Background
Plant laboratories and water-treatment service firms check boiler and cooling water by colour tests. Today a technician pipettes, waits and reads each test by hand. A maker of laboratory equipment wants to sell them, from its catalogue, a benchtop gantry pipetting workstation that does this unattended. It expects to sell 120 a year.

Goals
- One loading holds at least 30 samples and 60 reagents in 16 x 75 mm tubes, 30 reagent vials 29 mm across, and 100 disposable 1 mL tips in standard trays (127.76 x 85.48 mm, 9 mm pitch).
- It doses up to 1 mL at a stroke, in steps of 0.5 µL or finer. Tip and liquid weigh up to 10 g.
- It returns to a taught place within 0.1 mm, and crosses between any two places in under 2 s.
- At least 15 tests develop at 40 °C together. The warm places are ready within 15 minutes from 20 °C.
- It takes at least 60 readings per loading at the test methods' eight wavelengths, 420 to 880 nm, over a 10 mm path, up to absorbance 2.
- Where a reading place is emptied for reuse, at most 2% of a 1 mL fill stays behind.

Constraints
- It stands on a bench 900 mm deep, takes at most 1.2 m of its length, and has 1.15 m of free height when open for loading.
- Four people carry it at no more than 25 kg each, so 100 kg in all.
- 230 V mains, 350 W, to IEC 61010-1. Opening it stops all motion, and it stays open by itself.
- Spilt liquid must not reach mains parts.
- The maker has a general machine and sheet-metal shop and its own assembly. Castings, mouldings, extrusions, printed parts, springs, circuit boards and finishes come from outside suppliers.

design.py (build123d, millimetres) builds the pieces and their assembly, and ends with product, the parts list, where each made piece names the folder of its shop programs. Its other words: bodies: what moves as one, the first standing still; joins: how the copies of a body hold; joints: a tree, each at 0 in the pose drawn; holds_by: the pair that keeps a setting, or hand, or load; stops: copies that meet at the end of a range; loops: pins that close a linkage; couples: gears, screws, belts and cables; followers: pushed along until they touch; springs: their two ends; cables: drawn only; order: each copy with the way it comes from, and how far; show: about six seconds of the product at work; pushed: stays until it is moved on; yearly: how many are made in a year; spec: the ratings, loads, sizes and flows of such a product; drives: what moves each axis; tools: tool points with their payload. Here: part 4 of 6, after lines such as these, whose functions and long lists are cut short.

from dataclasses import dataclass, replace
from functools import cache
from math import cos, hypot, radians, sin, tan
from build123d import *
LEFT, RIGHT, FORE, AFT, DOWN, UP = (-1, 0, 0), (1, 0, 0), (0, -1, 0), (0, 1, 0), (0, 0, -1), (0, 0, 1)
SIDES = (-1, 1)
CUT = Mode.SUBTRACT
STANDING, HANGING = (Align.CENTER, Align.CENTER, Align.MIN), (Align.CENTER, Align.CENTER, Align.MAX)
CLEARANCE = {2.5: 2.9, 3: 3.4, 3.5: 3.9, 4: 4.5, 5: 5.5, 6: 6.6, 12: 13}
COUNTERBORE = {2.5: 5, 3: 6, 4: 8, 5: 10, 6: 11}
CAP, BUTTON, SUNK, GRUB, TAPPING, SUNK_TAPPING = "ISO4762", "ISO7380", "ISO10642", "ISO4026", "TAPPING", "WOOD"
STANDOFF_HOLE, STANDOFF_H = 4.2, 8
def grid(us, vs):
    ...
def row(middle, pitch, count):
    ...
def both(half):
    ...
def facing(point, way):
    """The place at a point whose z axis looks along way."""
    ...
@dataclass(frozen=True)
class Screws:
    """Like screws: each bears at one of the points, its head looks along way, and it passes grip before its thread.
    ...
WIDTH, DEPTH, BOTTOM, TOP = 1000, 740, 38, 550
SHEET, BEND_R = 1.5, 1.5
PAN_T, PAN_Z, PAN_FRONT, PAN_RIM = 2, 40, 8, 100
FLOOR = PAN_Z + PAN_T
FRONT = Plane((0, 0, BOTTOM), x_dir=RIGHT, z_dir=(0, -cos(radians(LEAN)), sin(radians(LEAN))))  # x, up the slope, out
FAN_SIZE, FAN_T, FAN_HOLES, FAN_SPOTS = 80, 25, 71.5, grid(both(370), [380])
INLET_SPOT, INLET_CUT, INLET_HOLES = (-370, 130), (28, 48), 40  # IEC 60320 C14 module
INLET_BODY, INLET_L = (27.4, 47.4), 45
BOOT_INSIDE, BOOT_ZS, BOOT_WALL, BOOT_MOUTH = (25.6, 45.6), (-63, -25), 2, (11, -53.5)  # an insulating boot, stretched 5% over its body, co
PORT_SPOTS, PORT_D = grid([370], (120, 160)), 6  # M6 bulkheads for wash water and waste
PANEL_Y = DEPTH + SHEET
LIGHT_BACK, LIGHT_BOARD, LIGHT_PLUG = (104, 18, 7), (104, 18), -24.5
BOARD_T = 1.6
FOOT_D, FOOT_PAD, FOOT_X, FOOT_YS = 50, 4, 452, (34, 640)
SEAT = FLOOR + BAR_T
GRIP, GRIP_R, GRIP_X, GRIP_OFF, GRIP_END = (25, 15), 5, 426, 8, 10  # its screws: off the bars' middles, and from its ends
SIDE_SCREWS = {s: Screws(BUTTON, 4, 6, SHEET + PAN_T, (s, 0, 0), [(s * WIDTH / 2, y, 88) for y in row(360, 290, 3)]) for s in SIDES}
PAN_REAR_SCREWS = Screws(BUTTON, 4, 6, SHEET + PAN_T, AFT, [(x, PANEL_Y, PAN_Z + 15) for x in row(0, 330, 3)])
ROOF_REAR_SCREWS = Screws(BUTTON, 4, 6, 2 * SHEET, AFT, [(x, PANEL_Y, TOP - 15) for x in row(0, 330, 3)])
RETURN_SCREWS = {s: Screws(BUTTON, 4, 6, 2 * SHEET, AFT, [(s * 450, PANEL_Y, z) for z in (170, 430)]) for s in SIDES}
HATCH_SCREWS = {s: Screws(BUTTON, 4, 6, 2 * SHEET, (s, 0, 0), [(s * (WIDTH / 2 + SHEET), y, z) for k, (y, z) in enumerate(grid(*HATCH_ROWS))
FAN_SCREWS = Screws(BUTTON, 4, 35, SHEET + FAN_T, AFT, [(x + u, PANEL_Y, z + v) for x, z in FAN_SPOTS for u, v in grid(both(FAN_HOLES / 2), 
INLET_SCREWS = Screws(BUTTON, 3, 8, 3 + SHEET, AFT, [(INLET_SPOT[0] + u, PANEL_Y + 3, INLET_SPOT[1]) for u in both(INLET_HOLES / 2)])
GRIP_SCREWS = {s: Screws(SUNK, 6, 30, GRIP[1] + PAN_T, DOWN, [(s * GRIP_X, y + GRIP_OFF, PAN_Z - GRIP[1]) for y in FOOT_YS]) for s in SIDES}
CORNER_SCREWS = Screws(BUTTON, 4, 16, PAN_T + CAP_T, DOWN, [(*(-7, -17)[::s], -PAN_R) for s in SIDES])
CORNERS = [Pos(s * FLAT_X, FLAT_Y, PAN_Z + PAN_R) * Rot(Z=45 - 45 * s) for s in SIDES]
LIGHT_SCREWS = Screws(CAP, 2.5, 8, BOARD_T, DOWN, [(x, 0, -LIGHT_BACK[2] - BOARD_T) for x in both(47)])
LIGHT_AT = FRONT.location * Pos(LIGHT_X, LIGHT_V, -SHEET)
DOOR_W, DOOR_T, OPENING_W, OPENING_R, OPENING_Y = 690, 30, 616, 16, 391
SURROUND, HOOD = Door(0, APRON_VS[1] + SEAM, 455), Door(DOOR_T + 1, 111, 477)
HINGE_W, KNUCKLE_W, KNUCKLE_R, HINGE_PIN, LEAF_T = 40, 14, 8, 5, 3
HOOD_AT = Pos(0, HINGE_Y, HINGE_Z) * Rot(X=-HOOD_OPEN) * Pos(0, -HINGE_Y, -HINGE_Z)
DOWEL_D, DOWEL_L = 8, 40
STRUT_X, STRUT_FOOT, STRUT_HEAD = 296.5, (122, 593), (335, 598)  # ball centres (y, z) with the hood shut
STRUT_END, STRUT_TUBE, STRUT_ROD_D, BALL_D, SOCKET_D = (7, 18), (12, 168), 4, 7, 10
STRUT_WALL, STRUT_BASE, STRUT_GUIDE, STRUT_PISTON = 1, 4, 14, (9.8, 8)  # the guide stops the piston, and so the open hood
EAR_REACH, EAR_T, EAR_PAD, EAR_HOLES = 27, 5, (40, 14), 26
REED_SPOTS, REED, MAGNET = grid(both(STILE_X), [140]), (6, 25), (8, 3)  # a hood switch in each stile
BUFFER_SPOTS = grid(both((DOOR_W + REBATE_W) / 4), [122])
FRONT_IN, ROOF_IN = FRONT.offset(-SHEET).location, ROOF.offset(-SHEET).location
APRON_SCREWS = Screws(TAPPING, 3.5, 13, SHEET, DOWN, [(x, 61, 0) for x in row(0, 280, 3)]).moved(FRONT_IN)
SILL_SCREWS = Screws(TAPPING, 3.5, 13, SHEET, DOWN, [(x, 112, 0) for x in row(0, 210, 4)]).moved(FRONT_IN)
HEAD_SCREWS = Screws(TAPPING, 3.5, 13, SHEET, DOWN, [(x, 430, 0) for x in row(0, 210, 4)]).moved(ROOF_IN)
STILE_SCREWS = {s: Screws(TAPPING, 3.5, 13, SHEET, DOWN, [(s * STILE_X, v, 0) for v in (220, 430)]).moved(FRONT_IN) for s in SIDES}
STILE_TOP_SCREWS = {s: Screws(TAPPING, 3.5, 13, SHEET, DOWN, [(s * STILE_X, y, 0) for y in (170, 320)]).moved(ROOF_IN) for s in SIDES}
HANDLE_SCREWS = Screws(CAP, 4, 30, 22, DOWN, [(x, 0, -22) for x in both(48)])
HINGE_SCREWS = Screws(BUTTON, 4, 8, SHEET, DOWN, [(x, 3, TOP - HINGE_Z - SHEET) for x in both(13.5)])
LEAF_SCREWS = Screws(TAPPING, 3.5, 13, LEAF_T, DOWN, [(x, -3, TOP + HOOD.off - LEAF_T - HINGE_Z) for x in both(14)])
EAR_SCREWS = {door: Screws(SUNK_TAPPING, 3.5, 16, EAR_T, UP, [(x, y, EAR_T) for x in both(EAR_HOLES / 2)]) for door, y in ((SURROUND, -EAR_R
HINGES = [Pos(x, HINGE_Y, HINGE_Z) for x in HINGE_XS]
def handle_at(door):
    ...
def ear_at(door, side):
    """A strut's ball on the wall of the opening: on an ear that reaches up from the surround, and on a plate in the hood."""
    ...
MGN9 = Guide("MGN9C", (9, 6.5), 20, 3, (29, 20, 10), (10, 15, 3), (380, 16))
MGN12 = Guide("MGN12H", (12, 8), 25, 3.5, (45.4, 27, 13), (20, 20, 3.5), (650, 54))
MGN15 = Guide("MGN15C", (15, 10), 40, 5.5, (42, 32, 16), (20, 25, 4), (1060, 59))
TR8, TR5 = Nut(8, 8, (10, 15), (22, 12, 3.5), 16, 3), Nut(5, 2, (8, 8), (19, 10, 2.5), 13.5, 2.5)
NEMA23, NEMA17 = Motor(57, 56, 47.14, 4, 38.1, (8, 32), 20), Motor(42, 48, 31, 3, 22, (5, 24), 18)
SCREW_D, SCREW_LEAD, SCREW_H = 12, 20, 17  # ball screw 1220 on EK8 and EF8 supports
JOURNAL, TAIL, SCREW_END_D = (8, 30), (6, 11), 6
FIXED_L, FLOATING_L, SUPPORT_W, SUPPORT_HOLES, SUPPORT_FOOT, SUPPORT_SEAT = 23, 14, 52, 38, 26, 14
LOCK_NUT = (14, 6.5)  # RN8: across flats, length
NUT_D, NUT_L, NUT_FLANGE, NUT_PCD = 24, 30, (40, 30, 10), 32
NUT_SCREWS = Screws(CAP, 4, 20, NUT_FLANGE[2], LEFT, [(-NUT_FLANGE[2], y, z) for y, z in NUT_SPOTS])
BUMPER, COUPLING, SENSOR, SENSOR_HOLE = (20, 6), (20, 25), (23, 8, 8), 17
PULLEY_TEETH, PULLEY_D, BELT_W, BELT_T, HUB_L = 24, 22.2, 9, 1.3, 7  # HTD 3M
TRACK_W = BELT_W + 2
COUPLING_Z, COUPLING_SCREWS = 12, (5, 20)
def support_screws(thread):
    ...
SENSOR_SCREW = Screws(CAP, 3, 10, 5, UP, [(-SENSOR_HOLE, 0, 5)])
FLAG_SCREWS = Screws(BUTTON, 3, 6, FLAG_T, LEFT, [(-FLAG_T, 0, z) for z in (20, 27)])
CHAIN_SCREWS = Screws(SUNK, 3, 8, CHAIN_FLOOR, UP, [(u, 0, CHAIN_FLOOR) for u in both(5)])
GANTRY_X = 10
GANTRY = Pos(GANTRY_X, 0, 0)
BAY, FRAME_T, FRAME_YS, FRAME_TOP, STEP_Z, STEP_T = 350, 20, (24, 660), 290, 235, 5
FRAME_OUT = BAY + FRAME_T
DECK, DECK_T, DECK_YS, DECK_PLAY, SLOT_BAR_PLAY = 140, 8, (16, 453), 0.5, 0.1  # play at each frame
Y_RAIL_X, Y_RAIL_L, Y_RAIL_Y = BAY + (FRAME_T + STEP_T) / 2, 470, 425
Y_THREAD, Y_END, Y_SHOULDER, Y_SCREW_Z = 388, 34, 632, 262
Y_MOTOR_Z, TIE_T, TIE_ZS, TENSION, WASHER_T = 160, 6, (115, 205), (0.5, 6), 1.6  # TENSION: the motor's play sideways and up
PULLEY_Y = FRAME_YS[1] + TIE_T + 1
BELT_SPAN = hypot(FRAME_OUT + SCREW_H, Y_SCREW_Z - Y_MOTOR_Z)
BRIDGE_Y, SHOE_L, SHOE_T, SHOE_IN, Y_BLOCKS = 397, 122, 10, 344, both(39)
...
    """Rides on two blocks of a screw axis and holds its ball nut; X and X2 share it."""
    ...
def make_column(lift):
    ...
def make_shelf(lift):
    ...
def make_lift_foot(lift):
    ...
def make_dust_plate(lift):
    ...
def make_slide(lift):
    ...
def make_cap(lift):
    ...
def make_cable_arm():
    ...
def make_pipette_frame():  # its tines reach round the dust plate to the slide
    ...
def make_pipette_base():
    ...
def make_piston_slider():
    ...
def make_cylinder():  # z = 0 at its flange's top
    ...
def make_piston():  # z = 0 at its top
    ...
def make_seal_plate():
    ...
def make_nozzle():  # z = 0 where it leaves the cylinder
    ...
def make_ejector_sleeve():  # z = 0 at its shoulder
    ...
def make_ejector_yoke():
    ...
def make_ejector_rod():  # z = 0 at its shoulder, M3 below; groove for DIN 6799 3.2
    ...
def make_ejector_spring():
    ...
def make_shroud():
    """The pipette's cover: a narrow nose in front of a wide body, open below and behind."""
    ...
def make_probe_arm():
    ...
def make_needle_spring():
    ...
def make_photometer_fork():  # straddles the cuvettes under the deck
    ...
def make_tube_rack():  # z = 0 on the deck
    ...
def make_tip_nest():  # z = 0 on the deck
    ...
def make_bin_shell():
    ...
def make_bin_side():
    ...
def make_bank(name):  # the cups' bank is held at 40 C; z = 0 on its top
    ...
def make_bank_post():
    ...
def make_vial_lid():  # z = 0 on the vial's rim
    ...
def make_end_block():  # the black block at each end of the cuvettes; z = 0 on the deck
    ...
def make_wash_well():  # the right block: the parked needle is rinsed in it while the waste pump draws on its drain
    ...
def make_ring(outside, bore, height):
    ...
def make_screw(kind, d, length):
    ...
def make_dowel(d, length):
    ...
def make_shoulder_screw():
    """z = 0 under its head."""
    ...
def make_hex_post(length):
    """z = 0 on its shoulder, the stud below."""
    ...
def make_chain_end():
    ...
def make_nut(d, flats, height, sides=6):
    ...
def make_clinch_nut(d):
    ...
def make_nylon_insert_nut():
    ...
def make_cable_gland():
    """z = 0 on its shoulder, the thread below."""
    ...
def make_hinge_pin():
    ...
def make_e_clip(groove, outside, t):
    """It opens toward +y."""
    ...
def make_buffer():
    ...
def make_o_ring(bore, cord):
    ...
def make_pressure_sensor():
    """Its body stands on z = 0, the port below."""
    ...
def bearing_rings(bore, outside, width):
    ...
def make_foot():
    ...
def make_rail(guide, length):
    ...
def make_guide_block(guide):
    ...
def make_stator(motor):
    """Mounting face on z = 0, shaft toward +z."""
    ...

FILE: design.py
@cache
def make_rotor(motor, journal=None):
    d, length = motor.shaft
    with BuildPart() as rotor:
        with Locations((0, 0, -7)):
            Cylinder(motor.size / 4, motor.length - 14, align=HANGING)
            Cylinder(d / 2, length + 7, align=STANDING)
        if journal:
            with Locations((0, 0, length)):
                Cylinder(journal[0] / 2, SCREW_FLOAT + journal[2] + 1, align=STANDING)
        if motor.encoder:  # flat for the set screw
            block(both(d), (d / 2 - 0.5, d), (6, length), CUT)
    return rotor.part


@cache
def make_lead_nut(nut):
    with BuildPart() as part:
        with BuildSketch():
            Circle(nut.flange[0] / 2)
            Rectangle(*nut.flange[:2], mode=Mode.INTERSECT)
        extrude(amount=nut.flange[2])
        Cylinder(nut.body[0] / 2, nut.body[1], align=HANGING)
        holes([Pos(0, 0, nut.flange[2])], nut.bore + 0.1, nut.flange[2] + nut.body[1])
        clearance(nut_screws(nut))
    return part.part


@cache
def make_ball_screw(thread, end):
    """Along x, from the shoulder at its fixed bearing."""
    with BuildPart() as screw:
        for d, start, length in ((SCREW_D, 0, thread), (TAIL[0], thread, TAIL[1]), (JOURNAL[0], -JOURNAL[1], JOURNAL[1]), (SCREW_END_D, -JOURNAL[1] - end, end)):
            with Locations(*along_x([Pos(start, 0, 0)])):
                Cylinder(d / 2, length, align=STANDING)
        block((-JOURNAL[1] - end, -JOURNAL[1] - 2), both(SCREW_END_D), (SCREW_END_D / 2 - 0.5, SCREW_END_D), CUT)
    return screw.part


@cache
def make_ball_nut():
    with BuildPart() as nut:
        with BuildSketch(Plane.YZ):
            Circle(NUT_FLANGE[0] / 2)
            Rectangle(*NUT_FLANGE[:2], mode=Mode.INTERSECT)
        extrude(amount=-NUT_FLANGE[2])
        with BuildSketch(Plane.YZ):
            Circle(NUT_D / 2)
        extrude(amount=NUT_L)
        holes(along_x([Pos(NUT_L, 0, 0)]), SCREW_D + 0.1, NUT_L + NUT_FLANGE[2])
        clearance(NUT_SCREWS)
    return nut.part


@cache
def make_support(length):
    """EK8 or EF8 housing, along x about its middle."""
    with BuildPart() as support:
        block(both(length / 2), both(SUPPORT_W / 2), (-SCREW_H, SUPPORT_FOOT - SCREW_H))
        block(both(length / 2), both(12.5), (-SCREW_H, 15))
        holes(along_x([Pos(length / 2, 0, 0)]), SCREW_D + 0.1, length)
        for d, depth in ((CLEARANCE[6], SUPPORT_FOOT), (COUNTERBORE[6], SUPPORT_FOOT - SUPPORT_SEAT)):
            holes([Pos(0, v, SUPPORT_FOOT - SCREW_H) for v in both(SUPPORT_HOLES / 2)], d, depth)
    return support.part


@cache
def make_coupling():
    """Along z: the motor's bore below, the screw's above."""
    with BuildPart() as coupling:
        Cylinder(COUPLING[0] / 2, COUPLING[1], align=STANDING)
        holes([Pos(0, 0, COUPLING[1])], SCREW_END_D, 13)
        holes([Pos(0, 0, COUPLING[1])], NEMA17.shaft[0], COUPLING[1])
        holes([facing((0, COUPLING[0] / 2, z), AFT) for z in COUPLING_SCREWS], 3, COUPLING[0] / 2)
    return coupling.part


@cache
def make_pulley(bore, tracks):
    """Along z: the hub first, then a flanged track for each belt."""
    top = HUB_L + tracks * TRACK_W
    with BuildPart() as pulley:
        Cylinder(9, HUB_L, align=STANDING)
        with BuildSketch(level(HUB_L)):
            Circle(PULLEY_D / 2)
            with PolarLocations(PULLEY_D / 2 - 0.3, PULLEY_TEETH):
                Circle(0.9, mode=CUT)
        extrude(amount=top - HUB_L)
        for k in range(tracks):
            with Locations((0, 0, HUB_L + k * TRACK_W), (0, 0, HUB_L + (k + 1) * TRACK_W - 0.8)):
                Cylinder(PULLEY_D / 2 + 2.5, 0.8, align=STANDING)
        holes([Pos(0, 0, top)], bore, top)
        holes([facing((0, 9, HUB_L / 2), AFT)], 3, 9)
    return pulley.part


@cache
def make_belt():
    with BuildPart() as belt:
        with BuildSketch():
            with Locations((BELT_SPAN / 2, 0)):
                SlotCenterToCenter(BELT_SPAN, PULLEY_D + 2 * BELT_T)
                SlotCenterToCenter(BELT_SPAN, PULLEY_D, mode=CUT)
        extrude(amount=BELT_W / 2, both=True)
    return belt.part


@cache
def make_sensor():
    """Its coil lies at the end x = 0."""
    with BuildPart() as sensor:
        block((-SENSOR[0], 0), both(SENSOR[1] / 2), (0, SENSOR[2]))
        clearance(SENSOR_SCREW, counterbore=SENSOR[2] - SENSOR_SCREW.grip)
    return sensor.part


def strut_end(way):
    """A ball socket at the origin, its neck along z."""
    with Locations((0, 0, way * (STRUT_END[1] + 4) / 2)):
        Cylinder(STRUT_END[0] / 2, STRUT_END[1] - 4)
    Sphere(SOCKET_D / 2)
    Sphere(BALL_D / 2 + 0.05, mode=CUT)
    holes(along_x([Pos(SOCKET_D, 0, 0)]), 5.6, SOCKET_D)


@cache
def make_strut_tube():
    """Along z from its ball; the stud leaves toward +x."""
    top = STRUT_END[1] + STRUT_TUBE[1]
    with BuildPart() as tube:
        with Locations((0, 0, top)):
            Cylinder(STRUT_TUBE[0] / 2, STRUT_TUBE[1], align=HANGING)
        holes([Pos(0, 0, top)], STRUT_ROD_D + 0.1, STRUT_GUIDE)
        holes([Pos(0, 0, top - STRUT_GUIDE)], STRUT_TUBE[0] - 2 * STRUT_WALL, STRUT_TUBE[1] - STRUT_GUIDE - STRUT_BASE)
        strut_end(1)
    return tube.part


@cache
def make_strut_rod():
    piston = STRUT_END[1] + STRUT_TUBE[1] - STRUT_GUIDE - STRUT_L
    with BuildPart() as rod:
        with Locations((0, 0, piston)):
            Cylinder(STRUT_ROD_D / 2, -piston - STRUT_END[1], align=STANDING)
            Cylinder(STRUT_PISTON[0] / 2, STRUT_PISTON[1], align=HANGING)
        strut_end(-1)
    return rod.part


@cache
def make_ball_stud():
    """Its ball at the origin, the M4 thread toward -z."""
    shoulder = OPENING_W / 2 - EAR_T - STRUT_X
    with BuildPart() as stud:
        Sphere(BALL_D / 2)
        Cylinder(2, shoulder + EAR_T - 1, align=HANGING)
        with Locations((0, 0, -shoulder)):
            Cylinder(3.5, 0.4, align=STANDING)
    return stud.part


def make_vessel(d, height, wall):
    with BuildPart() as vessel:
        Cylinder(d / 2, height, align=STANDING)
        chamfer(vessel.edges().group_by(Axis.Z)[0], 1)
        holes([Pos(0, 0, height)], d - 2 * wall, height - 1.5)
    return vessel.part


def make_tube_cap():
    """z = 0 on the tube's rim."""
    with BuildPart() as cap:
        with Locations((0, 0, 1)):
            Cylinder(TUBE_CAP[0] / 2, TUBE_CAP[1], align=HANGING)
        holes([Pos()], TUBE_D, TUBE_CAP[1])
    return cap.part


def make_tip():
    """z = 0 at its mouth."""
    neck, nose = -TIP_COLLAR[1], CYLINDER_Z - NOZZLE_L - TIP_Z
    r, cone = (NOZZLE_D + TIP_PLAY) / 2, (NOZZLE_CONE[0] + TIP_PLAY) / 2
    with BuildPart() as tip:
        revolve(turned([(SLEEVE_MOUTH[0] / 2, 0), (TIP_COLLAR[0] / 2, 0), (TIP_COLLAR[0] / 2, neck), (TIP_BODY / 2, neck), (2.6, -70), (0.8, -TIP_L),
                        (0.3, -TIP_L), (2.2, -70), (cone, nose + NOZZLE_NOSE[1]), (r, nose + NOZZLE_CONE[1]), (r, -1)]), Axis.Z)
    return tip.part


def make_tip_tray():
    w, l, t = TRAY
    with BuildPart() as tray:
        with BuildSketch():
            RectangleRounded(w, l, 3.2)
            with Locations(*TRAY_HOLES):
                Circle(TIP_BODY / 2 + 0.15, mode=CUT)
            with Locations(*grid([0], both(l / 2))):
                RectangleRounded(44, 8, 2, mode=CUT)
        extrude(amount=t)
        for s in SIDES:
            block((s * (w / 2 - 1.5), s * w / 2), both(l / 2 - 4), (t, t + 6))
            block((s * (w / 2 - 3), s * w / 2), both(3), (t, t + 8))
            block((s * (w / 2 - 5), s * (w / 2 - 1.5)), (l / 2 - 6, l / 2 - 2), (t, t + 8))
    return tray.part


def make_cuvette_strip():
    """z = 0 on its top; 10 mm light path."""
    with BuildPart() as strip:
        block(both(STRIP[0] / 2 - 0.1), both(STRIP[1] / 2), (-STRIP[2], 0))
        block(both(STRIP[0] / 2 - 0.1), both(STRIP_FLANGE[0] / 2), (-STRIP_FLANGE[1], 0))
        with Locations((0, -STRIP_FLANGE[0] / 2, 0)):
            Cylinder(STRIP_LUG_D / 2, STRIP_FLANGE[1], align=HANGING)
        block(both(STRIP_TAB[0] / 2), (STRIP_FLANGE[0] / 2 - STRIP_TAB[1], STRIP_FLANGE[0] / 2), (0, STRIP_TAB[2]))
        with GridLocations(CELL_PITCH, 0, CELLS, 1):
            Box(*CELL, align=HANGING, mode=CUT)
    return strip.part


def make_needle():
    """Two tubes, one in the other, each with its barb; z = 0 under the arm."""
    stem, top, jacket, end = NEEDLE_STEM[1], NEEDLE_STEM[1] + NEEDLE_BARB, -NEEDLE_HUB[1] - NEEDLE_JACKET[1], -NEEDLE_HUB[1] - NEEDLE[1]
    core, sleeve, hub, guide, collar = (d / 2 for d, _ in (NEEDLE, NEEDLE_JACKET, NEEDLE_HUB, NEEDLE_STEM, NEEDLE_COLLAR))
    groove, under, over = NEEDLE_CLIP[0] / 2, NEEDLE_BOSS[1] - 0.05, NEEDLE_BOSS[1] + NEEDLE_CLIP[2]
    with BuildPart() as needle:
        revolve(turned([(0, stem), (guide, stem), (guide, over), (groove, over), (groove, under), (guide, under), (guide, 0), (collar, 0),
                        (collar, -NEEDLE_COLLAR[1]), (2, -NEEDLE_COLLAR[1]), (2, -14), (hub, -14), (hub, 2 - NEEDLE_HUB[1]),
                        (sleeve, -NEEDLE_HUB[1]), (sleeve, jacket), (sleeve - 0.2, jacket), (sleeve - 0.2, 4), (core, 4), (core, end), (0.5, end),
                        (0.5, 8), (0, 8)]), Axis.Z)
        with BuildSketch(level(end)):
            for angle in (0, 90):
                Rectangle(2 * NEEDLE[0], NEEDLE_NOTCH[0], rotation=angle)
        extrude(amount=NEEDLE_NOTCH[1], mode=CUT)
        for x, low, inner in zip(BARB_XS, (7, 3), (0, core + 0.1)):  # waste, rinse
            with Locations((x, 0, stem)):
                Cylinder(1, NEEDLE_BARB / 2, align=STANDING)
            with Locations((x, 0, top)):
                Cone(1.3, 0.9, NEEDLE_BARB / 2, align=HANGING)
            holes([Pos(x, 0, top)], 1, top - low)
            block((x, inner), both(0.4), (low, low + 0.8), CUT)
    return needle.part


def make_drain_barb():
    """z = 0 on its shoulder, the thread below."""
    d, hexagon, nipple = DRAIN_BARB
    with BuildPart() as barb:
        with BuildSketch():
            RegularPolygon(0.75 * d, 6, major_radius=False)
        extrude(amount=hexagon)
        Cylinder(d / 2, DRAIN_THREAD_L, align=HANGING)
        with Locations((0, 0, hexagon)):
            Cone(1.3, 1, nipple, align=STANDING)
        holes([Pos(0, 0, hexagon + nipple)], 1.5, DRAIN_THREAD_L + hexagon + nipple)
    return barb.part


def make_emitter(case, lens, flange, tab=0):
    """A lamp's or photodiode's case, its flange on z = 0."""
    with BuildPart() as emitter:
        Cylinder(case[0] / 2, case[1], align=STANDING)
        fillet(emitter.edges().group_by(Axis.Z)[-1], lens)
        Cylinder(case[0] / 2 + 0.45, flange, align=HANGING)
        if tab:
            block((0, case[0] / 2 + 0.45 + tab), both(tab / 2), (-flange, 0))
    return emitter.part


def make_heater():
    with BuildPart() as pad:
        Box(*HEATER, align=HANGING)
        block((-HEATER[0] / 2, 30 - HEATER[0] / 2), both(12), (-6, 0))
    return pad.part


def make_supply():
    with BuildPart() as supply:
        Box(*SUPPLY, align=STANDING)
        block((-SUPPLY[0] / 2, TERMINAL_L - SUPPLY[0] / 2), both(SUPPLY[1] / 2 - 6), (16, SUPPLY[2]), CUT)  # terminal strip
        with BuildSketch(level(SUPPLY[2])):
            with Locations(*grid(row(20, 9, 14), both(26))):
                SlotOverall(36, 4, rotation=90)
        extrude(amount=-1, mode=CUT)
        holes(SUPPLY_SCREWS.at(BAY_T), 4, 6)
    return supply.part


def make_driver():
    with BuildPart() as driver:
        Box(*DRIVER[:2], 3, align=STANDING)
        block(both(DRIVER[0] / 2 - 7), (-DRIVER[1] / 2, DRIVER[1] / 2 - 10), (0, DRIVER[2]))
        block(both(DRIVER[0] / 2 - 11), both(DRIVER[1] / 2), (10, 24))  # plug-in terminals
        clearance(DRIVER_SCREWS)
    return driver.part


def make_lan_box():
    with BuildPart() as box:
        Box(*LAN_BOX, align=STANDING)
        Box(LAN_BOX[0] + 16, 12, 3, align=STANDING)
        clearance(LAN_BOX_SCREWS)
    return box.part


def make_fan():
    with BuildPart() as fan:
        with BuildSketch():
            RectangleRounded(FAN_SIZE, FAN_SIZE, 4)
            Circle(FAN_SIZE / 2 - 2, mode=CUT)
            Circle(16)
            with PolarLocations(27, 7):
                Rectangle(26, 5, rotation=20)
            with GridLocations(FAN_HOLES, FAN_HOLES, 2, 2):
                Circle(CLEARANCE[4] / 2, mode=CUT)
        extrude(amount=FAN_T)
    return fan.part


def make_inlet():
    """Its flange stands on z = 0."""
    with BuildPart() as inlet:
        with BuildSketch():
            RectangleRounded(INLET_HOLES + 9, INLET_CUT[1] + 10, 4)
            with Locations(*grid(both(INLET_HOLES / 2), [0])):
                Circle(CLEARANCE[3] / 2, mode=CUT)
        extrude(amount=3)
        with BuildSketch():
            RectangleRounded(*INLET_BODY, 2)
        extrude(amount=-INLET_L)
        block(both(12), (-21, -4), (-13, 3), CUT)
        block(both(10), (9, 22), (3, 6))  # rocker
    return inlet.part


def make_inlet_boot():
    """About the inlet's datum."""
    with BuildPart() as boot:
        for wall, low, mode in ((BOOT_WALL, BOOT_ZS[0], Mode.ADD), (0, BOOT_ZS[0] + BOOT_WALL, CUT)):
            with BuildSketch(level(low)):
                RectangleRounded(*(side + 2 * wall for side in BOOT_INSIDE), 1 + wall)
            extrude(amount=BOOT_ZS[1] - low, mode=mode)
        holes([facing((BOOT_INSIDE[0] / 2 + BOOT_WALL, 0, BOOT_MOUTH[1]), RIGHT)], BOOT_MOUTH[0], BOOT_WALL)
    return boot.part


def make_bulkhead(d, flange, length, bore):
    with BuildPart() as coupler:
        Cylinder(d / 2, length, align=HANGING)
        Cylinder(flange / 2, 4, align=STANDING)
        holes([Pos(0, 0, 4)], bore, 12)
    return coupler.part


def make_pump():
    with BuildPart() as pump:
        with BuildSketch():
            SlotOverall(PUMP_HOLES + 8, 24, rotation=90)
            Circle(20)
        extrude(amount=3)
        Cylinder(19, 24, align=STANDING)
        Cylinder(14, 38, align=HANGING)
        clearance(PUMP_SCREWS)
    return pump.part


def make_valve():
    with BuildPart() as valve:
        Box(26, 20, 16, align=STANDING)
        Cylinder(9.5, 44, align=STANDING)
        Box(44, 36, 3, align=STANDING)
        clearance(VALVE_SCREWS)
    return valve.part


@cache
def make_bush(wall):
    r, bore = BUSH[0] / 2 + 0.04, BUSH[1] / 2
    with BuildPart() as bush:
        revolve(turned([(bore, 0.8), (r + 0.8, 0.8), (r + 0.8, 0), (r, 0), (r, -wall), (bore, -wall)]), Axis.Z)
    return bush.part


def make_grommet():
    r = GROMMET_D / 2
    with BuildPart() as grommet:
        revolve(turned([(r - 2.5, 3), (r + 2, 3), (r + 2, 0), (r, 0), (r, -BAY_T), (r + 0.8, -BAY_T), (r, -BAY_T - 3), (r - 2.5, -BAY_T - 3)]), Axis.Z)
    return grommet.part


# ---------------------------------------------------------------- where the copies stand
AXES = {"X": GANTRY * X_AXIS, "X2": GANTRY * X2_AXIS}
CARRIAGES = {"X": X_CARRIAGE, "X2": X2_CARRIAGE}
SHAFTS = {"X": AXES["X"] * SCREW_AT, "X2": AXES["X2"] * SCREW_AT, **{s: GANTRY * Y_SCREWS[s] for s in SIDES}}  # the four ball screws
THREADS = {"X": X_THREAD, "X2": X_THREAD, **{s: Y_THREAD for s in SIDES}}
LIFTS = {"Z": (MAIN, HEAD), "Z2": (REAR, PROBE)}
DOORS = {SURROUND: Pos(), HOOD: HOOD_AT}
EARS = [DOORS[door] * ear_at(door, s) for door in DOORS for s in SIDES]
BALLS = [ear * Pos(0, 0, OPENING_W / 2 - STRUT_X) for ear in EARS]
STRUT_WAY = (BALLS[2].position - BALLS[0].position).normalized()
STRUT_L = (BALLS[2].position - BALLS[0].position).length
STRUT_STROKE = STRUT_L - hypot(STRUT_HEAD[0] - STRUT_FOOT[0], STRUT_HEAD[1] - STRUT_FOOT[1])
Y_PULLEYS = [Plane((GANTRY_X + s * (FRAME_OUT + SCREW_H), PULLEY_Y + TRACK_W * (s > 0), Y_SCREW_Z), x_dir=(0, 0, s), z_dir=AFT).location for s in SIDES]
Y_MOTOR = GANTRY * Y_MOTOR_AT
MOTOR_PULLEY = Y_MOTOR * Pos(0, 0, PULLEY_Y - FRAME_YS[1])
BIN_PLACE = Pos(*BIN_AT, FLOOR)
WELLS = [BANK_PLACE * Pos(x, y, -WELL_DEPTH) for x, y in WELL_SPOTS]
TUBES = [Pos(rack + x, RACK_Y + y, TUBE_TOP - TUBE_L) for rack in RACK_XS for x, y in TUBE_SPOTS]
ON_NOZZLE = HEAD * Pos(0, NOZZLE_Y, 0)
ON_ELECTRICS = [*(DRIVER_SCREWS.moved(WALLS[-1] * p) for p in DRIVERS), LAN_BOX_SCREWS.moved(WALLS[-1] * LAN_BOX_AT)]
ON_SUPPLY_PLATE = [s.moved(WALLS[-1] * SUPPLY_AT) for s in (PLATE_SCREWS, GUARD_SCREWS)]
ON_FLUIDICS = [*(PUMP_SCREWS.moved(WALLS[1] * p) for p in PUMPS), VALVE_SCREWS.moved(WALLS[1] * VALVE_AT)]
END_BLOCKS = [Pos(x, CUVETTE_Y, DECK) for x in END_BLOCK_XS]


def on_panel(spot):
    return Plane((spot[0], PANEL_Y, spot[1]), x_dir=LEFT, z_dir=AFT).location


def set_screw(place, z, radius):
    """An M3 set screw on the flat of a shaft."""
    return Screws(GRUB, 3, 5, 0, AFT, [(0, radius - 0.5 + 5, z)]).moved(place)


PLACES = {
    "Cross bar": [Pos(0, y, FLOOR) for y in FOOT_YS],
    "Foot": [Pos(x, y, 0) for x, y in grid(both(FOOT_X), FOOT_YS)],
    "Foot pad": [Pos(x, y, 0) for x, y in grid(both(FOOT_X), FOOT_YS)],
    "Foot nut": [Pos(x, y, PAN_Z - 6) for x, y in grid(both(FOOT_X), FOOT_YS)],
    "Lifting rail": [Pos(-2 * GRIP_X, 0, 0), Pos()],
    "Corner cap": CORNERS,
    "Corner nut": clinch_places(*(CORNER_SCREWS.moved(c) for c in CORNERS)),
    "Pan nut": clinch_places(*SIDE_SCREWS.values(), PAN_REAR_SCREWS),
    "Case nut": clinch_places(*RETURN_SCREWS.values(), ROOF_REAR_SCREWS),
    "Hatch": [Pos(-WIDTH - SHEET, 0, 0), Pos()],
    **{f"{name} hatch nut": clinch_places(HATCH_SCREWS[s]) for s, name in zip(SIDES, ("Left", "Right"))},
    "Driver nut": clinch_places(*ON_ELECTRICS, *ON_SUPPLY_PLATE),
    "Pump nut": clinch_places(*ON_FLUIDICS),
    "Chain end": [place for ends in CHAIN_ENDS.values() for place in ends],
    "Chain nut": clinch_places(*CHAIN_NUTS.values(), Y_SHELF_SCREWS),
    "Inlet nut": clinch_places(INLET_SCREWS),
    "Fan nut": clinch_places(FAN_SCREWS),
    "Inlet cover nut": clinch_places(INLET_COVER_SCREWS),
    **{f"{name} stay": STAY_STUDS[s].moved(GANTRY).at() for s, name in zip(SIDES, ("Left", "Right"))},
    "Earth stud": [p * Pos(0, 0, -t) for _, p, t in STUDS],
    "Earth washer": [*(p for _, p, _ in STUDS), *(EARTH_AT * Pos(0, 0, z) for z in (-BAY_T - LOCK_WASHER_T, 0, EARTH_LUG_Z + LUG_T))],
    "Earth lug": [*(p * Pos(0, 0, LOCK_WASHER_T) for _, p, _ in STUDS), EARTH_AT * Pos(0, 0, EARTH_LUG_Z)],
    "Earth nut": [*(p * Pos(0, 0, LOCK_WASHER_T + LUG_T) for _, p, _ in STUDS), *(EARTH_AT * Pos(0, 0, z + LOCK_WASHER_T) for z in (0, EARTH_LUG_Z + LUG_T))],
    "Y motor washer": [GANTRY * p for p in Y_MOTOR_SCREWS.at(WASHER_T)],
    "Home flag": [*(c * X_FLAG_AT for c in CARRIAGES.values()), GANTRY * Y_FLAG_AT],
    "Handle": [DOORS[door] * handle_at(door) for door in DOORS],
    "Hinge block": HINGES,
    "Hinge leaf": [HOOD_AT * h for h in HINGES],
    "Hinge pin": along_x([h * Pos(-HINGE_W / 2, 0, 0) for h in HINGES]),
    "Hood dowel": [HOOD_AT * p * Pos(0, 0, -DOWEL_L / 2) for end in ("front", "rear") for p in dowel_places(HOOD, end)],
    "Hood buffer": [HOOD_AT * FRONT.location * Pos(x, v, HOOD.off) for x, v in BUFFER_SPOTS],
    "Hood switch": [FRONT_IN * Pos(x, v, -1.5) for x, v in REED_SPOTS],
    "Hood magnet": [HOOD_AT * FRONT.location * Pos(x, v, HOOD.off) for x, v in REED_SPOTS],
    "Strut ear": EARS[:2],
    "Strut plate": EARS[2:],
    "Ball stud": BALLS,

    "Strut tube": [Plane(b.position, x_dir=(s, 0, 0), z_dir=STRUT_WAY).location for s, b in zip(SIDES, BALLS[:2])],
    "Strut rod": [Plane(b.position, x_dir=(s, 0, 0), z_dir=STRUT_WAY).location for s, b in zip(SIDES, BALLS[2:])],
    "Y rail": [GANTRY * Y_RAILS[s] for s in SIDES],
    "Y block": [GANTRY * Y_RAILS[s] * Pos(BRIDGE_Y - Y_RAIL_Y + u, 0, 0) for s in SIDES for u in Y_BLOCKS],
    "X rail": list(AXES.values()),
    "X block": [c * Pos(u, 0, 0) for c in CARRIAGES.values() for u in X_BLOCKS],
    "Carriage": list(CARRIAGES.values()),
    "X ball screw": [SHAFTS[k] for k in AXES],
    "Y ball screw": [SHAFTS[s] for s in SIDES],
    "Ball nut": [*(c * NUT_AT for c in CARRIAGES.values()), *(GANTRY * Y_NUTS[s] for s in SIDES)],
    "Fixed support": [p * Pos(-FIXED_L / 2, 0, 0) for p in SHAFTS.values()],
    "Fixed race": along_x([p * Pos(-FIXED_L - 0.5, 0, 0) for p in SHAFTS.values()]),
    "Floating support": [p * Pos(THREADS[k] + FLOATING_L / 2, 0, 0) for k, p in SHAFTS.items()],
    "Floating race": along_x([p * Pos(THREADS[k], 0, 0) for k, p in SHAFTS.items()]),
    "Lock nut": along_x([p * Pos(-JOURNAL[1], 0, 0) for p in SHAFTS.values()]),
    "End bumper": along_x([p * Pos(u, 0, 0) for k, p in SHAFTS.items() for u in (0, THREADS[k] - BUMPER[1])]),
    "X stator": [a * MOTOR_AT for a in AXES.values()],
    "X rotor": [a * MOTOR_AT for a in AXES.values()],
    "Coupling": [a * MOTOR_AT * Pos(0, 0, COUPLING_Z) for a in AXES.values()],
    "Screw pulley": Y_PULLEYS,
    "Y belt": [Plane((GANTRY_X, p.position.Y + HUB_L + TRACK_W / 2, Y_MOTOR_Z), x_dir=(p.position.X - GANTRY_X, 0, Y_SCREW_Z - Y_MOTOR_Z), z_dir=AFT).location for p in Y_PULLEYS],
    "Home sensor": [*(a * X_SENSOR_AT for a in AXES.values()), GANTRY * Y_SENSOR_AT, HEAD * MAIN.sensor_at, PROBE * REAR.sensor_at],
    "Small block": [PROBE * REAR.rail_at * Pos(REAR.block_u, 0, 0), HEAD * P_RAIL_AT * Pos(P_BLOCK_Z - P_RAIL_Z, 0, 0)],
    "Ejector rod": [ON_NOZZLE * Pos(x, 0, CYLINDER_Z) for x in both(ROD_X)],
    "Ejector spring": [ON_NOZZLE * Pos(x, 0, BASE_ZS[1]) for x in both(ROD_X)],
    "Rod clip": [ON_NOZZLE * Pos(x, 0, BASE_ZS[1] + SPRING_L) for x in both(ROD_X)],
    "Head board spacer": [HEAD * p for p in HEAD_BOARD_SCREWS.at(HEAD_BOARD_SCREWS.grip)],
    "Photometer spacer": [PROBE * p for p in AMP_SCREWS.at(AMP_SCREWS.grip)],
    "Bank post": [BANK_PLACE * p * Rot(X=180) for p in POST_SCREWS.at(PAN_T)],
    "Deck post": [Pos(x, y, SEAT) for x, y in DECK_POST_SPOTS],
    "Drip tray post": [Pos(x, y, SEAT) for x, y in DRIP_POST_SPOTS],
    "Tube rack": [Pos(x, RACK_Y, DECK) for x in RACK_XS],
    "Sample tube": TUBES[:len(TUBE_SPOTS)],
    "Reagent tube": TUBES[len(TUBE_SPOTS):],
    "Tube cap": [p * Pos(0, 0, TUBE_L) for p in TUBES[len(TUBE_SPOTS):]],
    "Tip nest": [Pos(x, TRAY_Y, DECK) for x in TRAY_XS],
    "Tip tray": [Pos(x, TRAY_Y, TRAY_SEAT) for x in TRAY_XS],
    "Tip": [*(Pos(tray + x, TRAY_Y + y, TRAY_SEAT + TRAY[2] + TIP_COLLAR[1]) for tray in TRAY_XS for x, y in TIP_SPOTS), ON_NOZZLE * Pos(0, 0, TIP_Z)],
    "Bin side": [BIN_PLACE * Pos(x, 0, 0) for x in both((BIN[0] - BIN_T) / 2)],
    "Cup": WELLS[:3 * CUP_COLUMNS],
    "Vial": WELLS[3 * CUP_COLUMNS:],
    "Vial lid": [p * Pos(0, 0, VIAL_H) for p in WELLS[3 * CUP_COLUMNS:]],
    "Cuvette strip": [Pos(x, CUVETTE_Y, DECK) for x in STRIP_XS],
    "Servo driver": [WALLS[-1] * p for p in DRIVERS],
    "Board standoff": [WALLS[-1] * MAIN_BOARD_AT * p for p in MAIN_BOARD_SCREWS.at(BOARD_T + STANDOFF_H + BAY_T)],
    "Board rest": [WALLS[-1] * MAIN_BOARD_AT * Pos(u, v, -STANDOFF_H) for u, v in BOARD_RESTS],
    "Grommet": [WALLS[s] * Pos(*spot) for s in SIDES for spot in GROMMETS[s]],
    "Pump": [WALLS[1] * p for p in PUMPS],
    "Fan": [on_panel(p) * Pos(0, 0, -SHEET - FAN_T) for p in FAN_SPOTS],
    "Fluid port": [on_panel(p) for p in PORT_SPOTS],
    "Port nut": [on_panel(p) * Pos(0, 0, -SHEET - 3) for p in PORT_SPOTS],
    "Column bush": [PROBE * facing((WAY_X, 0, z), AFT) for z in WAY_ZS],
}

FASTENERS = {
    "Frame bolt": [s.moved(GANTRY) for s in FRAME_BOLTS.values()],
    "Frame dowel": [s.moved(GANTRY) for s in FRAME_DOWELS.values()],
    "Deck screw": [DECK_SCREWS],
    "Drip tray screw": [DRIP_SCREWS],
    "Slot bar screw": [s.moved(GANTRY) for s in SLOT_BAR_SCREWS.values()],
    "Liner screw": [s.moved(GANTRY) for s in LINER_SCREWS.values()],
    "Tie screw": [s.moved(GANTRY) for s in TIE_SCREWS.values()],
    "Bank screw": [s.moved(BANK_PLACE) for s in BANK_SCREWS.values()],
    "Post screw": [POST_SCREWS.moved(BANK_PLACE)],
    "Y motor screw": [Y_MOTOR_SCREWS.moved(GANTRY)],
    "Rail screw": [*(X_RAIL_SCREWS.moved(a) for a in AXES.values()), *(s.moved(GANTRY) for s in Y_RAIL_SCREWS.values())],
    "Support screw": [support_screws(THREADS[k]).moved(p) for k, p in SHAFTS.items()],
    "Ball nut screw": [NUT_SCREWS.moved(p) for p in PLACES["Ball nut"]],
    "Y block screw": [s.moved(GANTRY) for s in Y_BLOCK_SCREWS.values()],
    "Housing screw": [s.moved(GANTRY) for s in HOUSING_SCREWS.values()],
    "Leg screw": [s.moved(GANTRY) for s in LEG_SCREWS.values()],
    "Leg dowel": [LEG_DOWELS.moved(GANTRY)],
    "Rail pin": [RAIL_PINS.moved(a) for a in AXES.values()],
    "Neck dowel": [NECK_DOWELS.moved(c) for c in CARRIAGES.values()],
    "Top stop pin": [lift.screws["top stop"].moved(p) for lift, p in LIFTS.values()],
    **{f"{axis} stop pin": [lift.screws["foot stop"].moved(p)] for axis, (lift, p) in LIFTS.items()},
    "Piston stop pin": [P_STOP_PIN.moved(HEAD)],
    "Chain screw": [CHAIN_SCREWS.moved(p) for p in PLACES["Chain end"]],
    "Chain shelf screw": [Y_SHELF_SCREWS],
    "Beam screw": [s.moved(GANTRY) for s in BEAM_SCREWS.values()],
    "Cover screw": [s.moved(GANTRY) for s in COVER_SCREWS.values()],
    "Tray screw": [TRAY_SCREWS.moved(GANTRY)],
    "X block screw": [X_BLOCK_SCREWS.moved(c) for c in CARRIAGES.values()],
    "X motor screw": [X_MOTOR_SCREWS.moved(a) for a in AXES.values()],
    "End plate screw": [END_PLATE_SCREWS.moved(AXES["X2"])],
    "Coupling screw": [set_screw(p, z, d / 2) for p in PLACES["Coupling"] for z, d in zip(COUPLING_SCREWS, (NEMA17.shaft[0], SCREW_END_D))],
    "Pulley screw": [*(set_screw(p, HUB_L / 2, SCREW_END_D / 2) for p in Y_PULLEYS), set_screw(MOTOR_PULLEY, HUB_L / 2, NEMA23.shaft[0] / 2)],
    "Sensor screw": [SENSOR_SCREW.moved(p) for p in (*PLACES["Home sensor"], HEAD * P_SENSOR_AT)],
    "Flag screw": [FLAG_SCREWS.moved(p) for p in PLACES["Home flag"]],
    "Home target": [lift.screws["target"].moved(p) for lift, p in LIFTS.values()],
    "Neck screw": [NECK_SCREWS.moved(X_CARRIAGE)],
    "Fork screw": [FORK_SCREWS.moved(X2_CARRIAGE)],
    "Riser screw": [RISER_SCREWS.moved(PROBE)],
    "Photometer screw": [AMP_SCREWS.moved(PROBE)],
    "Small rail screw": [*(lift.screws["rail"].moved(p) for lift, p in LIFTS.values()), P_RAIL_SCREWS.moved(HEAD)],
    "Small block screw": [*(lift.screws["block"].moved(p) for lift, p in LIFTS.values()), P_BLOCK_SCREWS.moved(HEAD)],
    "Shelf screw": [*(lift.screws["shelf"].moved(p) for lift, p in LIFTS.values()), BASE_SCREWS.moved(HEAD)],
    "Lift foot screw": [lift.screws["foot"].moved(p) for lift, p in LIFTS.values()],
    "Dust plate screw": [lift.screws[end].moved(p) for lift, p in LIFTS.values() for end in ("dust top", "dust foot")],
    "Tine screw": [lift.screws["fork", s].moved(p) for lift, p in LIFTS.values() for s in SIDES],
    "Cap screw": [lift.screws["cap", s].moved(p) for lift, p in LIFTS.values() for s in SIDES],
    "Z motor screw": [MAIN.screws["motor"].moved(HEAD)],
    "Z2 motor screw": [REAR.screws["motor"].moved(PROBE)],
    "Piston motor screw": [P_MOTOR_SCREWS.moved(HEAD)],
    "Z nut screw": [MAIN.screws["nut"].moved(HEAD)],
    "Small nut screw": [REAR.screws["nut"].moved(PROBE), P_NUT_SCREWS.moved(HEAD)],
    "Seal screw": [SEAL_SCREWS.moved(HEAD)],
    "Piston screw": [PISTON_SCREW.moved(HEAD)],
    "Shroud screw": [s.moved(HEAD) for s in SHROUD_SCREWS.values()],
    "Arm screw": [ARM_SCREWS.moved(HEAD)],
    "Head board screw": [HEAD_BOARD_SCREWS.moved(HEAD)],
    "Bay screw": list(BAY_SCREWS.values()),
    "Stay screw": list(STAY_SCREWS.values()),
    "Inlet cover screw": [INLET_COVER_SCREWS],
    "Lifting rail screw": list(GRIP_SCREWS.values()),
    "Corner screw": [CORNER_SCREWS.moved(c) for c in CORNERS],
    "Supply screw": [SUPPLY_SCREWS.moved(WALLS[-1] * SUPPLY_AT)],
    "Supply plate screw": ON_SUPPLY_PLATE[:1],
    "Terminal cover screw": ON_SUPPLY_PLATE[1:],
    "Driver screw": ON_ELECTRICS,
    "Main board screw": [MAIN_BOARD_SCREWS.moved(WALLS[-1] * MAIN_BOARD_AT)],
    "Earth screw": [EARTH_SCREW.moved(WALLS[-1])],
    "Pump screw": ON_FLUIDICS[:-1],
    "Valve screw": ON_FLUIDICS[-1:],
    "Side screw": list(SIDE_SCREWS.values()),
    "Hatch screw": list(HATCH_SCREWS.values()),
    "Panel screw": [PAN_REAR_SCREWS, ROOF_REAR_SCREWS, *RETURN_SCREWS.values()],
    "Fan screw": [FAN_SCREWS],
    "Inlet screw": [INLET_SCREWS],
    "Light screw": [LIGHT_SCREWS.moved(LIGHT_AT)],
    "Surround screw": [APRON_SCREWS, SILL_SCREWS, HEAD_SCREWS, *STILE_SCREWS.values(), *STILE_TOP_SCREWS.values()],
    "Handle screw": [HANDLE_SCREWS.moved(p) for p in PLACES["Handle"]],
    "Hinge screw": [HINGE_SCREWS.moved(p) for p in HINGES],
    "Leaf screw": [LEAF_SCREWS.moved(p) for p in PLACES["Hinge leaf"]],
    "Ear screw": [EAR_SCREWS[door].moved(DOORS[door] * ear_at(door, s)) for door in DOORS for s in SIDES],
}


def copies(name, piece):
    return [place * piece for place in PLACES[name]]


def fasteners(name):
    return [place * make_screw(s.kind, s.d, s.length) for s in FASTENERS[name] for place in s.at()]


def dowels(name):
    return [place * make_dowel(s.d, s.length) for s in FASTENERS[name] for place in s.at(s.length)]


if __name__ == "__main__":
    z_inner, z_outer = bearing_rings(*MAIN.bearing)
    z2_inner, z2_outer = bearing_rings(*REAR.bearing)
    z_bearing, z2_bearing = (place * Pos(*lift.screw, lift.foot_z - lift.bearing[2]) for lift, place in LIFTS.values())
    light_path = PROBE * Pos(0, NEEDLE_Y, REAR.zs[0] + BEAM_OF_LIGHT)
    assembly = Compound(children=[
        Location() * dressed(make_base_pan()),  # Base pan-1
        *copies("Cross bar", make_cross_bar()),  # Cross bar
        *copies("Foot", make_foot()),  # Foot
        *copies("Foot pad", make_ring(FOOT_D - 1, 0, FOOT_PAD)),  # Foot pad
        *copies("Foot nut", make_nut(12, 18, 6)),  # Foot nut
        *copies("Lifting rail", make_lifting_rail()),  # Lifting rail
        *copies("Corner cap", make_corner_cap()),  # Corner cap
        *copies("Corner nut", make_nylon_insert_nut()),  # Corner nut
        *copies("Pan nut", make_clinch_nut(4)),  # Pan nut
        *copies("Case nut", make_clinch_nut(4)),  # Case nut
        Location() * dressed(make_skin()),  # Skin-1
        Location() * dressed(make_side_panel(-1)),  # Left panel-1
        Location() * dressed(make_side_panel(1)),  # Right panel-1
        *copies("Hatch", make_hatch()),  # Hatch
        *copies("Left hatch nut", make_clinch_nut(4)),  # Left hatch nut
        *copies("Right hatch nut", make_clinch_nut(4)),  # Right hatch nut
        Location() * make_rear_panel(),  # Rear panel-1
        LIGHT_AT * make_light_bar(),  # Light bar-1
        LIGHT_AT * Pos(0, 0, -LIGHT_BACK[2] - BOARD_T) * make_light_board(),  # Light board-1
        FRONT.location * make_apron(),  # Apron-1
        FRONT.location * make_door_sill(SURROUND),  # Surround sill-1
        Location() * make_door_head(SURROUND),  # Surround head-1
        Location() * make_door_side(SURROUND, -1),  # Surround left-1
        Location() * make_door_side(SURROUND, 1),  # Surround right-1
        Location() * make_foam_strip(),  # Foam strip-1
        *copies("Hood switch", make_ring(REED[0], 0, REED[1])),  # Hood switch
        HOOD_AT * FRONT.location * make_door_sill(HOOD),  # Hood sill-1
        HOOD_AT * make_door_head(HOOD),  # Hood head-1
        HOOD_AT * make_door_side(HOOD, -1),  # Hood left-1
        HOOD_AT * make_door_side(HOOD, 1),  # Hood right-1
        HOOD_AT * make_pane(),  # Pane-1
        *copies("Hood magnet", make_ring(MAGNET[0], 0, MAGNET[1])),  # Hood magnet
        *copies("Hood dowel", make_ring(DOWEL_D, 0, DOWEL_L)),  # Hood dowel
        *copies("Hood buffer", make_buffer()),  # Hood buffer
        *copies("Handle", make_handle()),  # Handle
        *copies("Hinge block", make_hinge_block()),  # Hinge block
        *copies("Hinge leaf", make_hinge_leaf()),  # Hinge leaf
        *copies("Hinge pin", make_hinge_pin()),  # Hinge pin
        *copies("Strut ear", make_strut_ear()),  # Strut ear
        *copies("Strut plate", make_strut_plate()),  # Strut plate
        *copies("Ball stud", make_ball_stud()),  # Ball stud
        *copies("Strut tube", make_strut_tube()),  # Strut tube
        *copies("Strut rod", make_strut_rod()),  # Strut rod
        GANTRY * make_side_frame(-1),  # Left frame-1
        GANTRY * make_side_frame(1),  # Right frame-1
        Location() * make_deck(),  # Deck-1
        *copies("Deck post", make_hex_post(DECK - DECK_T - SEAT)),  # Deck post
        Location() * make_drip_tray(),  # Drip tray-1
        *copies("Drip tray post", make_hex_post(DRIP_Z - SEAT)),  # Drip tray post
        Pos(*SPOUT_SPOT, SPOUT_END) * make_spout(),  # Spout-1
        GANTRY * make_slot_bar(),  # Slot bar-1
        GANTRY * make_back_liner(),  # Back liner-1
        GANTRY * make_rear_tie(),  # Rear tie-1
        Y_MOTOR * make_stator(NEMA23),  # Y stator-1
        Y_MOTOR * make_rotor(NEMA23),  # Y rotor-1
        MOTOR_PULLEY * make_pulley(NEMA23.shaft[0], 2),  # Motor pulley-1
        *copies("Screw pulley", make_pulley(SCREW_END_D, 1)),  # Screw pulley
        *copies("Y belt", make_belt()),  # Y belt
        *copies("Y rail", make_rail(MGN15, Y_RAIL_L)),  # Y rail
        *copies("Y block", make_guide_block(MGN15)),  # Y block
        *copies("Y ball screw", make_ball_screw(Y_THREAD, Y_END)),  # Y ball screw
        *copies("X ball screw", make_ball_screw(X_THREAD, X_END)),  # X ball screw
        *copies("Ball nut", make_ball_nut()),  # Ball nut
        *copies("Fixed support", make_support(FIXED_L)),  # Fixed support

        *copies("Fixed race", make_ring(SCREW_D, JOURNAL[0], FIXED_L + 0.5)),  # Fixed race
        *copies("Floating support", make_support(FLOATING_L)),  # Floating support
        *copies("Floating race", make_ring(SCREW_D, TAIL[0], TAIL[1] - 2)),  # Floating race
        *copies("Lock nut", make_nut(JOURNAL[0], *LOCK_NUT, sides=4)),  # Lock nut
        *copies("End bumper", make_ring(BUMPER[0], SCREW_D + 1, BUMPER[1])),  # End bumper
        *copies("Home sensor", make_sensor()),  # Home sensor
        *copies("Home flag", make_home_flag()),  # Home flag
        *copies("Y motor washer", make_ring(12, 4.3, WASHER_T)),  # Y motor washer
        GANTRY * make_nut_housing(-1),  # Left nut housing-1
        GANTRY * make_nut_housing(1),  # Right nut housing-1
        GANTRY * make_shoe(-1),  # Left shoe-1
        GANTRY * make_shoe(1),  # Right shoe-1
        GANTRY * make_leg(-1),  # Left leg-1
        GANTRY * make_leg(1),  # Right leg-1
        GANTRY * make_beam(),  # Beam-1
        GANTRY * make_beam_cover(),  # Beam cover-1
        GANTRY * make_cable_tray(),  # Cable tray-1
        Location() * make_chain_shelf(),  # Chain shelf-1
        *copies("Chain end", make_chain_end()),  # Chain end
        *copies("Chain nut", make_clinch_nut(3)),  # Chain nut
        AXES["X2"] * make_bed(),  # Bed-1
        AXES["X2"] * make_end_plate(),  # End plate-1
        *copies("X rail", make_rail(MGN15, X_RAIL_L)),  # X rail
        *copies("X block", make_guide_block(MGN15)),  # X block
        *copies("Carriage", make_carriage()),  # Carriage
        *copies("X stator", make_stator(NEMA17)),  # X stator
        *copies("X rotor", make_rotor(NEMA17)),  # X rotor
        *copies("Coupling", make_coupling()),  # Coupling
        HEAD * make_column(MAIN),  # Head column-1
        HEAD * make_shelf(MAIN),  # Head shelf-1
        HEAD * make_lift_foot(MAIN),  # Head foot-1
        HEAD * make_dust_plate(MAIN),  # Head dust plate-1
        HEAD * make_slide(MAIN),  # Head slide-1
        HEAD * make_cap(MAIN),  # Head cap-1
        HEAD * Pos(*HEAD_WAY, SHELF_T) * make_bush(SHELF_T),  # Shelf bush-1
        HEAD * make_cable_arm(),  # Cable arm-1
        HEAD * Pos(0, HEAD_BOARD_Y, SHELF_T + 5) * make_head_board(),  # Head board-1
        *copies("Head board spacer", make_ring(6, 3.2, 5)),  # Head board spacer
        HEAD * MAIN.rail_at * make_rail(MGN12, MAIN.rail_l),  # Z rail-1
        HEAD * MAIN.rail_at * Pos(MAIN.block_u, 0, 0) * make_guide_block(MGN12),  # Z block-1
        HEAD * MAIN.motor_at * make_stator(Z_MOTOR),  # Z stator-1
        HEAD * MAIN.motor_at * make_rotor(Z_MOTOR, MAIN.bearing),  # Z screw-1
        HEAD * MAIN.nut_at * make_lead_nut(TR8),  # Z nut-1
        z_bearing * z_inner,  # Z inner ring-1
        z_bearing * z_outer,  # Z outer ring-1
        HEAD * make_pipette_frame(),  # Pipette frame-1
        HEAD * make_pipette_base(),  # Pipette base-1
        HEAD * make_piston_slider(),  # Piston slider-1
        HEAD * P_SENSOR_AT * make_sensor(),  # Piston sensor-1
        HEAD * make_seal_plate(),  # Seal plate-1
        HEAD * make_shroud(),  # Pipette shroud-1
        HEAD * P_RAIL_AT * make_rail(MGN9, P_RAIL_L),  # Piston rail-1
        *copies("Small block", make_guide_block(MGN9)),  # Small block
        HEAD * P_MOTOR_AT * make_stator(P_MOTOR),  # Piston stator-1
        HEAD * P_MOTOR_AT * make_rotor(P_MOTOR),  # Piston lead screw-1
        HEAD * P_NUT_AT * make_lead_nut(TR5),  # Piston nut-1
        ON_NOZZLE * Pos(0, 0, BASE_ZS[1]) * make_cylinder(),  # Cylinder-1
        ON_NOZZLE * Pos(0, 0, BASE_ZS[1] - GLAND[1] / 2) * make_o_ring(PISTON_D, 1.5),  # Piston seal-1
        ON_NOZZLE * facing((0, -CYLINDER_D / 2, BASE_ZS[1] + PRESSURE_Z), FORE) * make_pressure_sensor(),  # Pressure sensor-1
        ON_NOZZLE * Pos(0, 0, SLIDER_ZS[1]) * make_piston(),  # Piston-1
        ON_NOZZLE * Pos(0, 0, SLIDER_ZS[2]) * make_ring(*WAVE_WASHER),  # Wave washer-1
        HEAD * PISTON_SCREW.at()[0] * make_shoulder_screw(),  # Piston screw-1
        ON_NOZZLE * Pos(0, 0, CYLINDER_Z) * make_nozzle(),  # Nozzle-1
        ON_NOZZLE * Pos(0, 0, CYLINDER_Z - NOZZLE_L + TIP_SEAL_UP) * make_o_ring(*TIP_SEAL),  # Tip seal-1
        ON_NOZZLE * Pos(0, 0, CYLINDER_Z - YOKE[2]) * make_ejector_yoke(),  # Ejector yoke-1
        ON_NOZZLE * Pos(0, 0, CYLINDER_Z - YOKE[2]) * make_ejector_sleeve(),  # Ejector sleeve-1
        *copies("Ejector rod", make_ejector_rod()),  # Ejector rod
        *copies("Ejector spring", make_ejector_spring()),  # Ejector spring
        *copies("Rod clip", make_e_clip(ROD_GROOVE[0], 7.2, CLIP_T - 0.1)),  # Rod clip
        PROBE * make_column(REAR),  # Probe column-1
        PROBE * make_shelf(REAR),  # Probe shelf-1
        PROBE * make_lift_foot(REAR),  # Probe foot-1
        PROBE * make_dust_plate(REAR),  # Probe dust plate-1
        PROBE * make_slide(REAR),  # Probe slide-1
        PROBE * make_cap(REAR),  # Probe cap-1
        PROBE * Pos(WAY_X, WAY_Y_IN, REAR.foot_z) * make_bush(FOOT_H),  # Foot bush-1
        *copies("Column bush", make_bush(WALL)),  # Column bush
        PROBE * make_probe_arm(),  # Probe arm-1
        PROBE * NEEDLE_AT * make_needle(),  # Needle-1
        PROBE * NEEDLE_AT * make_needle_spring(),  # Needle spring-1
        PROBE * NEEDLE_AT * Pos(0, 0, NEEDLE_BOSS[1]) * make_e_clip(*NEEDLE_CLIP),  # Needle clip-1
        PROBE * REAR.rail_at * make_rail(MGN9, REAR.rail_l),  # Z2 rail-1
        PROBE * REAR.motor_at * make_stator(Z2_MOTOR),  # Z2 stator-1
        PROBE * REAR.motor_at * make_rotor(Z2_MOTOR, REAR.bearing),  # Z2 screw-1
        PROBE * REAR.nut_at * make_lead_nut(TR5),  # Z2 nut-1
        z2_bearing * z2_inner,  # Z2 inner ring-1
        z2_bearing * z2_outer,  # Z2 outer ring-1
        PROBE * make_photometer_fork(),  # Photometer fork-1
        PROBE * AMP_AT * make_photometer_board(),  # Photometer board-1
        *copies("Photometer spacer", make_ring(5, 2.7, 3)),  # Photometer spacer
        light_path * Pos(0, -FORK_GAP / 2 - FORK_CHEEK, 0) * Rot(X=-90) * make_emitter(LAMP_CAN, 0.5, 0.5, LAMP_TAB),  # Lamp-1
        light_path * facing((0, FORK_GAP / 2 + FORK_CHEEK, 0), FORE) * make_emitter(PHOTODIODE, 1.4, 1),  # Photodiode-1
        BANK_PLACE * make_bank("Reaction"),  # Reaction bank-1
        BANK_PLACE * make_bank("Reagent"),  # Reagent bank-1
        BANK_PLACE * Pos(HEATER_X, 0, -BANK[2]) * make_heater(),  # Heater-1
        *copies("Bank post", make_bank_post()),  # Bank post
        *copies("Cup", make_vessel(CUP_D, CUP_H, CUP_WALL)),  # Cup
        *copies("Vial", make_vessel(CUP_D, VIAL_H, CUP_WALL)),  # Vial
        *copies("Vial lid", make_vial_lid()),  # Vial lid
        *copies("Tube rack", make_tube_rack()),  # Tube rack
        *copies("Sample tube", make_vessel(TUBE_D, TUBE_L, 1)),  # Sample tube
        *copies("Reagent tube", make_vessel(TUBE_D, TUBE_L, 1)),  # Reagent tube
        *copies("Tube cap", make_tube_cap()),  # Tube cap
        *copies("Tip nest", make_tip_nest()),  # Tip nest
        *copies("Tip tray", make_tip_tray()),  # Tip tray
        *copies("Tip", make_tip()),  # Tip
        BIN_PLACE * make_bin_shell(),  # Bin shell-1
        *copies("Bin side", make_bin_side()),  # Bin side
        *copies("Cuvette strip", make_cuvette_strip()),  # Cuvette strip
        END_BLOCKS[0] * make_end_block(),  # End block-1
        END_BLOCKS[1] * make_wash_well(),  # Wash well-1
        END_BLOCKS[1] * DRAIN_AT * make_drain_barb(),  # Drain barb-1
        Location() * make_electrics_wall(),  # Electrics wall-1
        Location() * make_fluidics_wall(),  # Fluidics wall-1
        *copies("Left stay", make_hex_post(STAY_L[-1])),  # Left stay
        *copies("Right stay", make_hex_post(STAY_L[1])),  # Right stay
        Location() * make_inlet_cover(),  # Inlet cover-1
        *copies("Inlet cover nut", make_clinch_nut(3)),  # Inlet cover nut
        WALLS[-1] * MAINS_GLAND_AT * Pos(0, 0, -BAY_T) * Rot(X=180) * make_cable_gland(),  # Mains gland-1
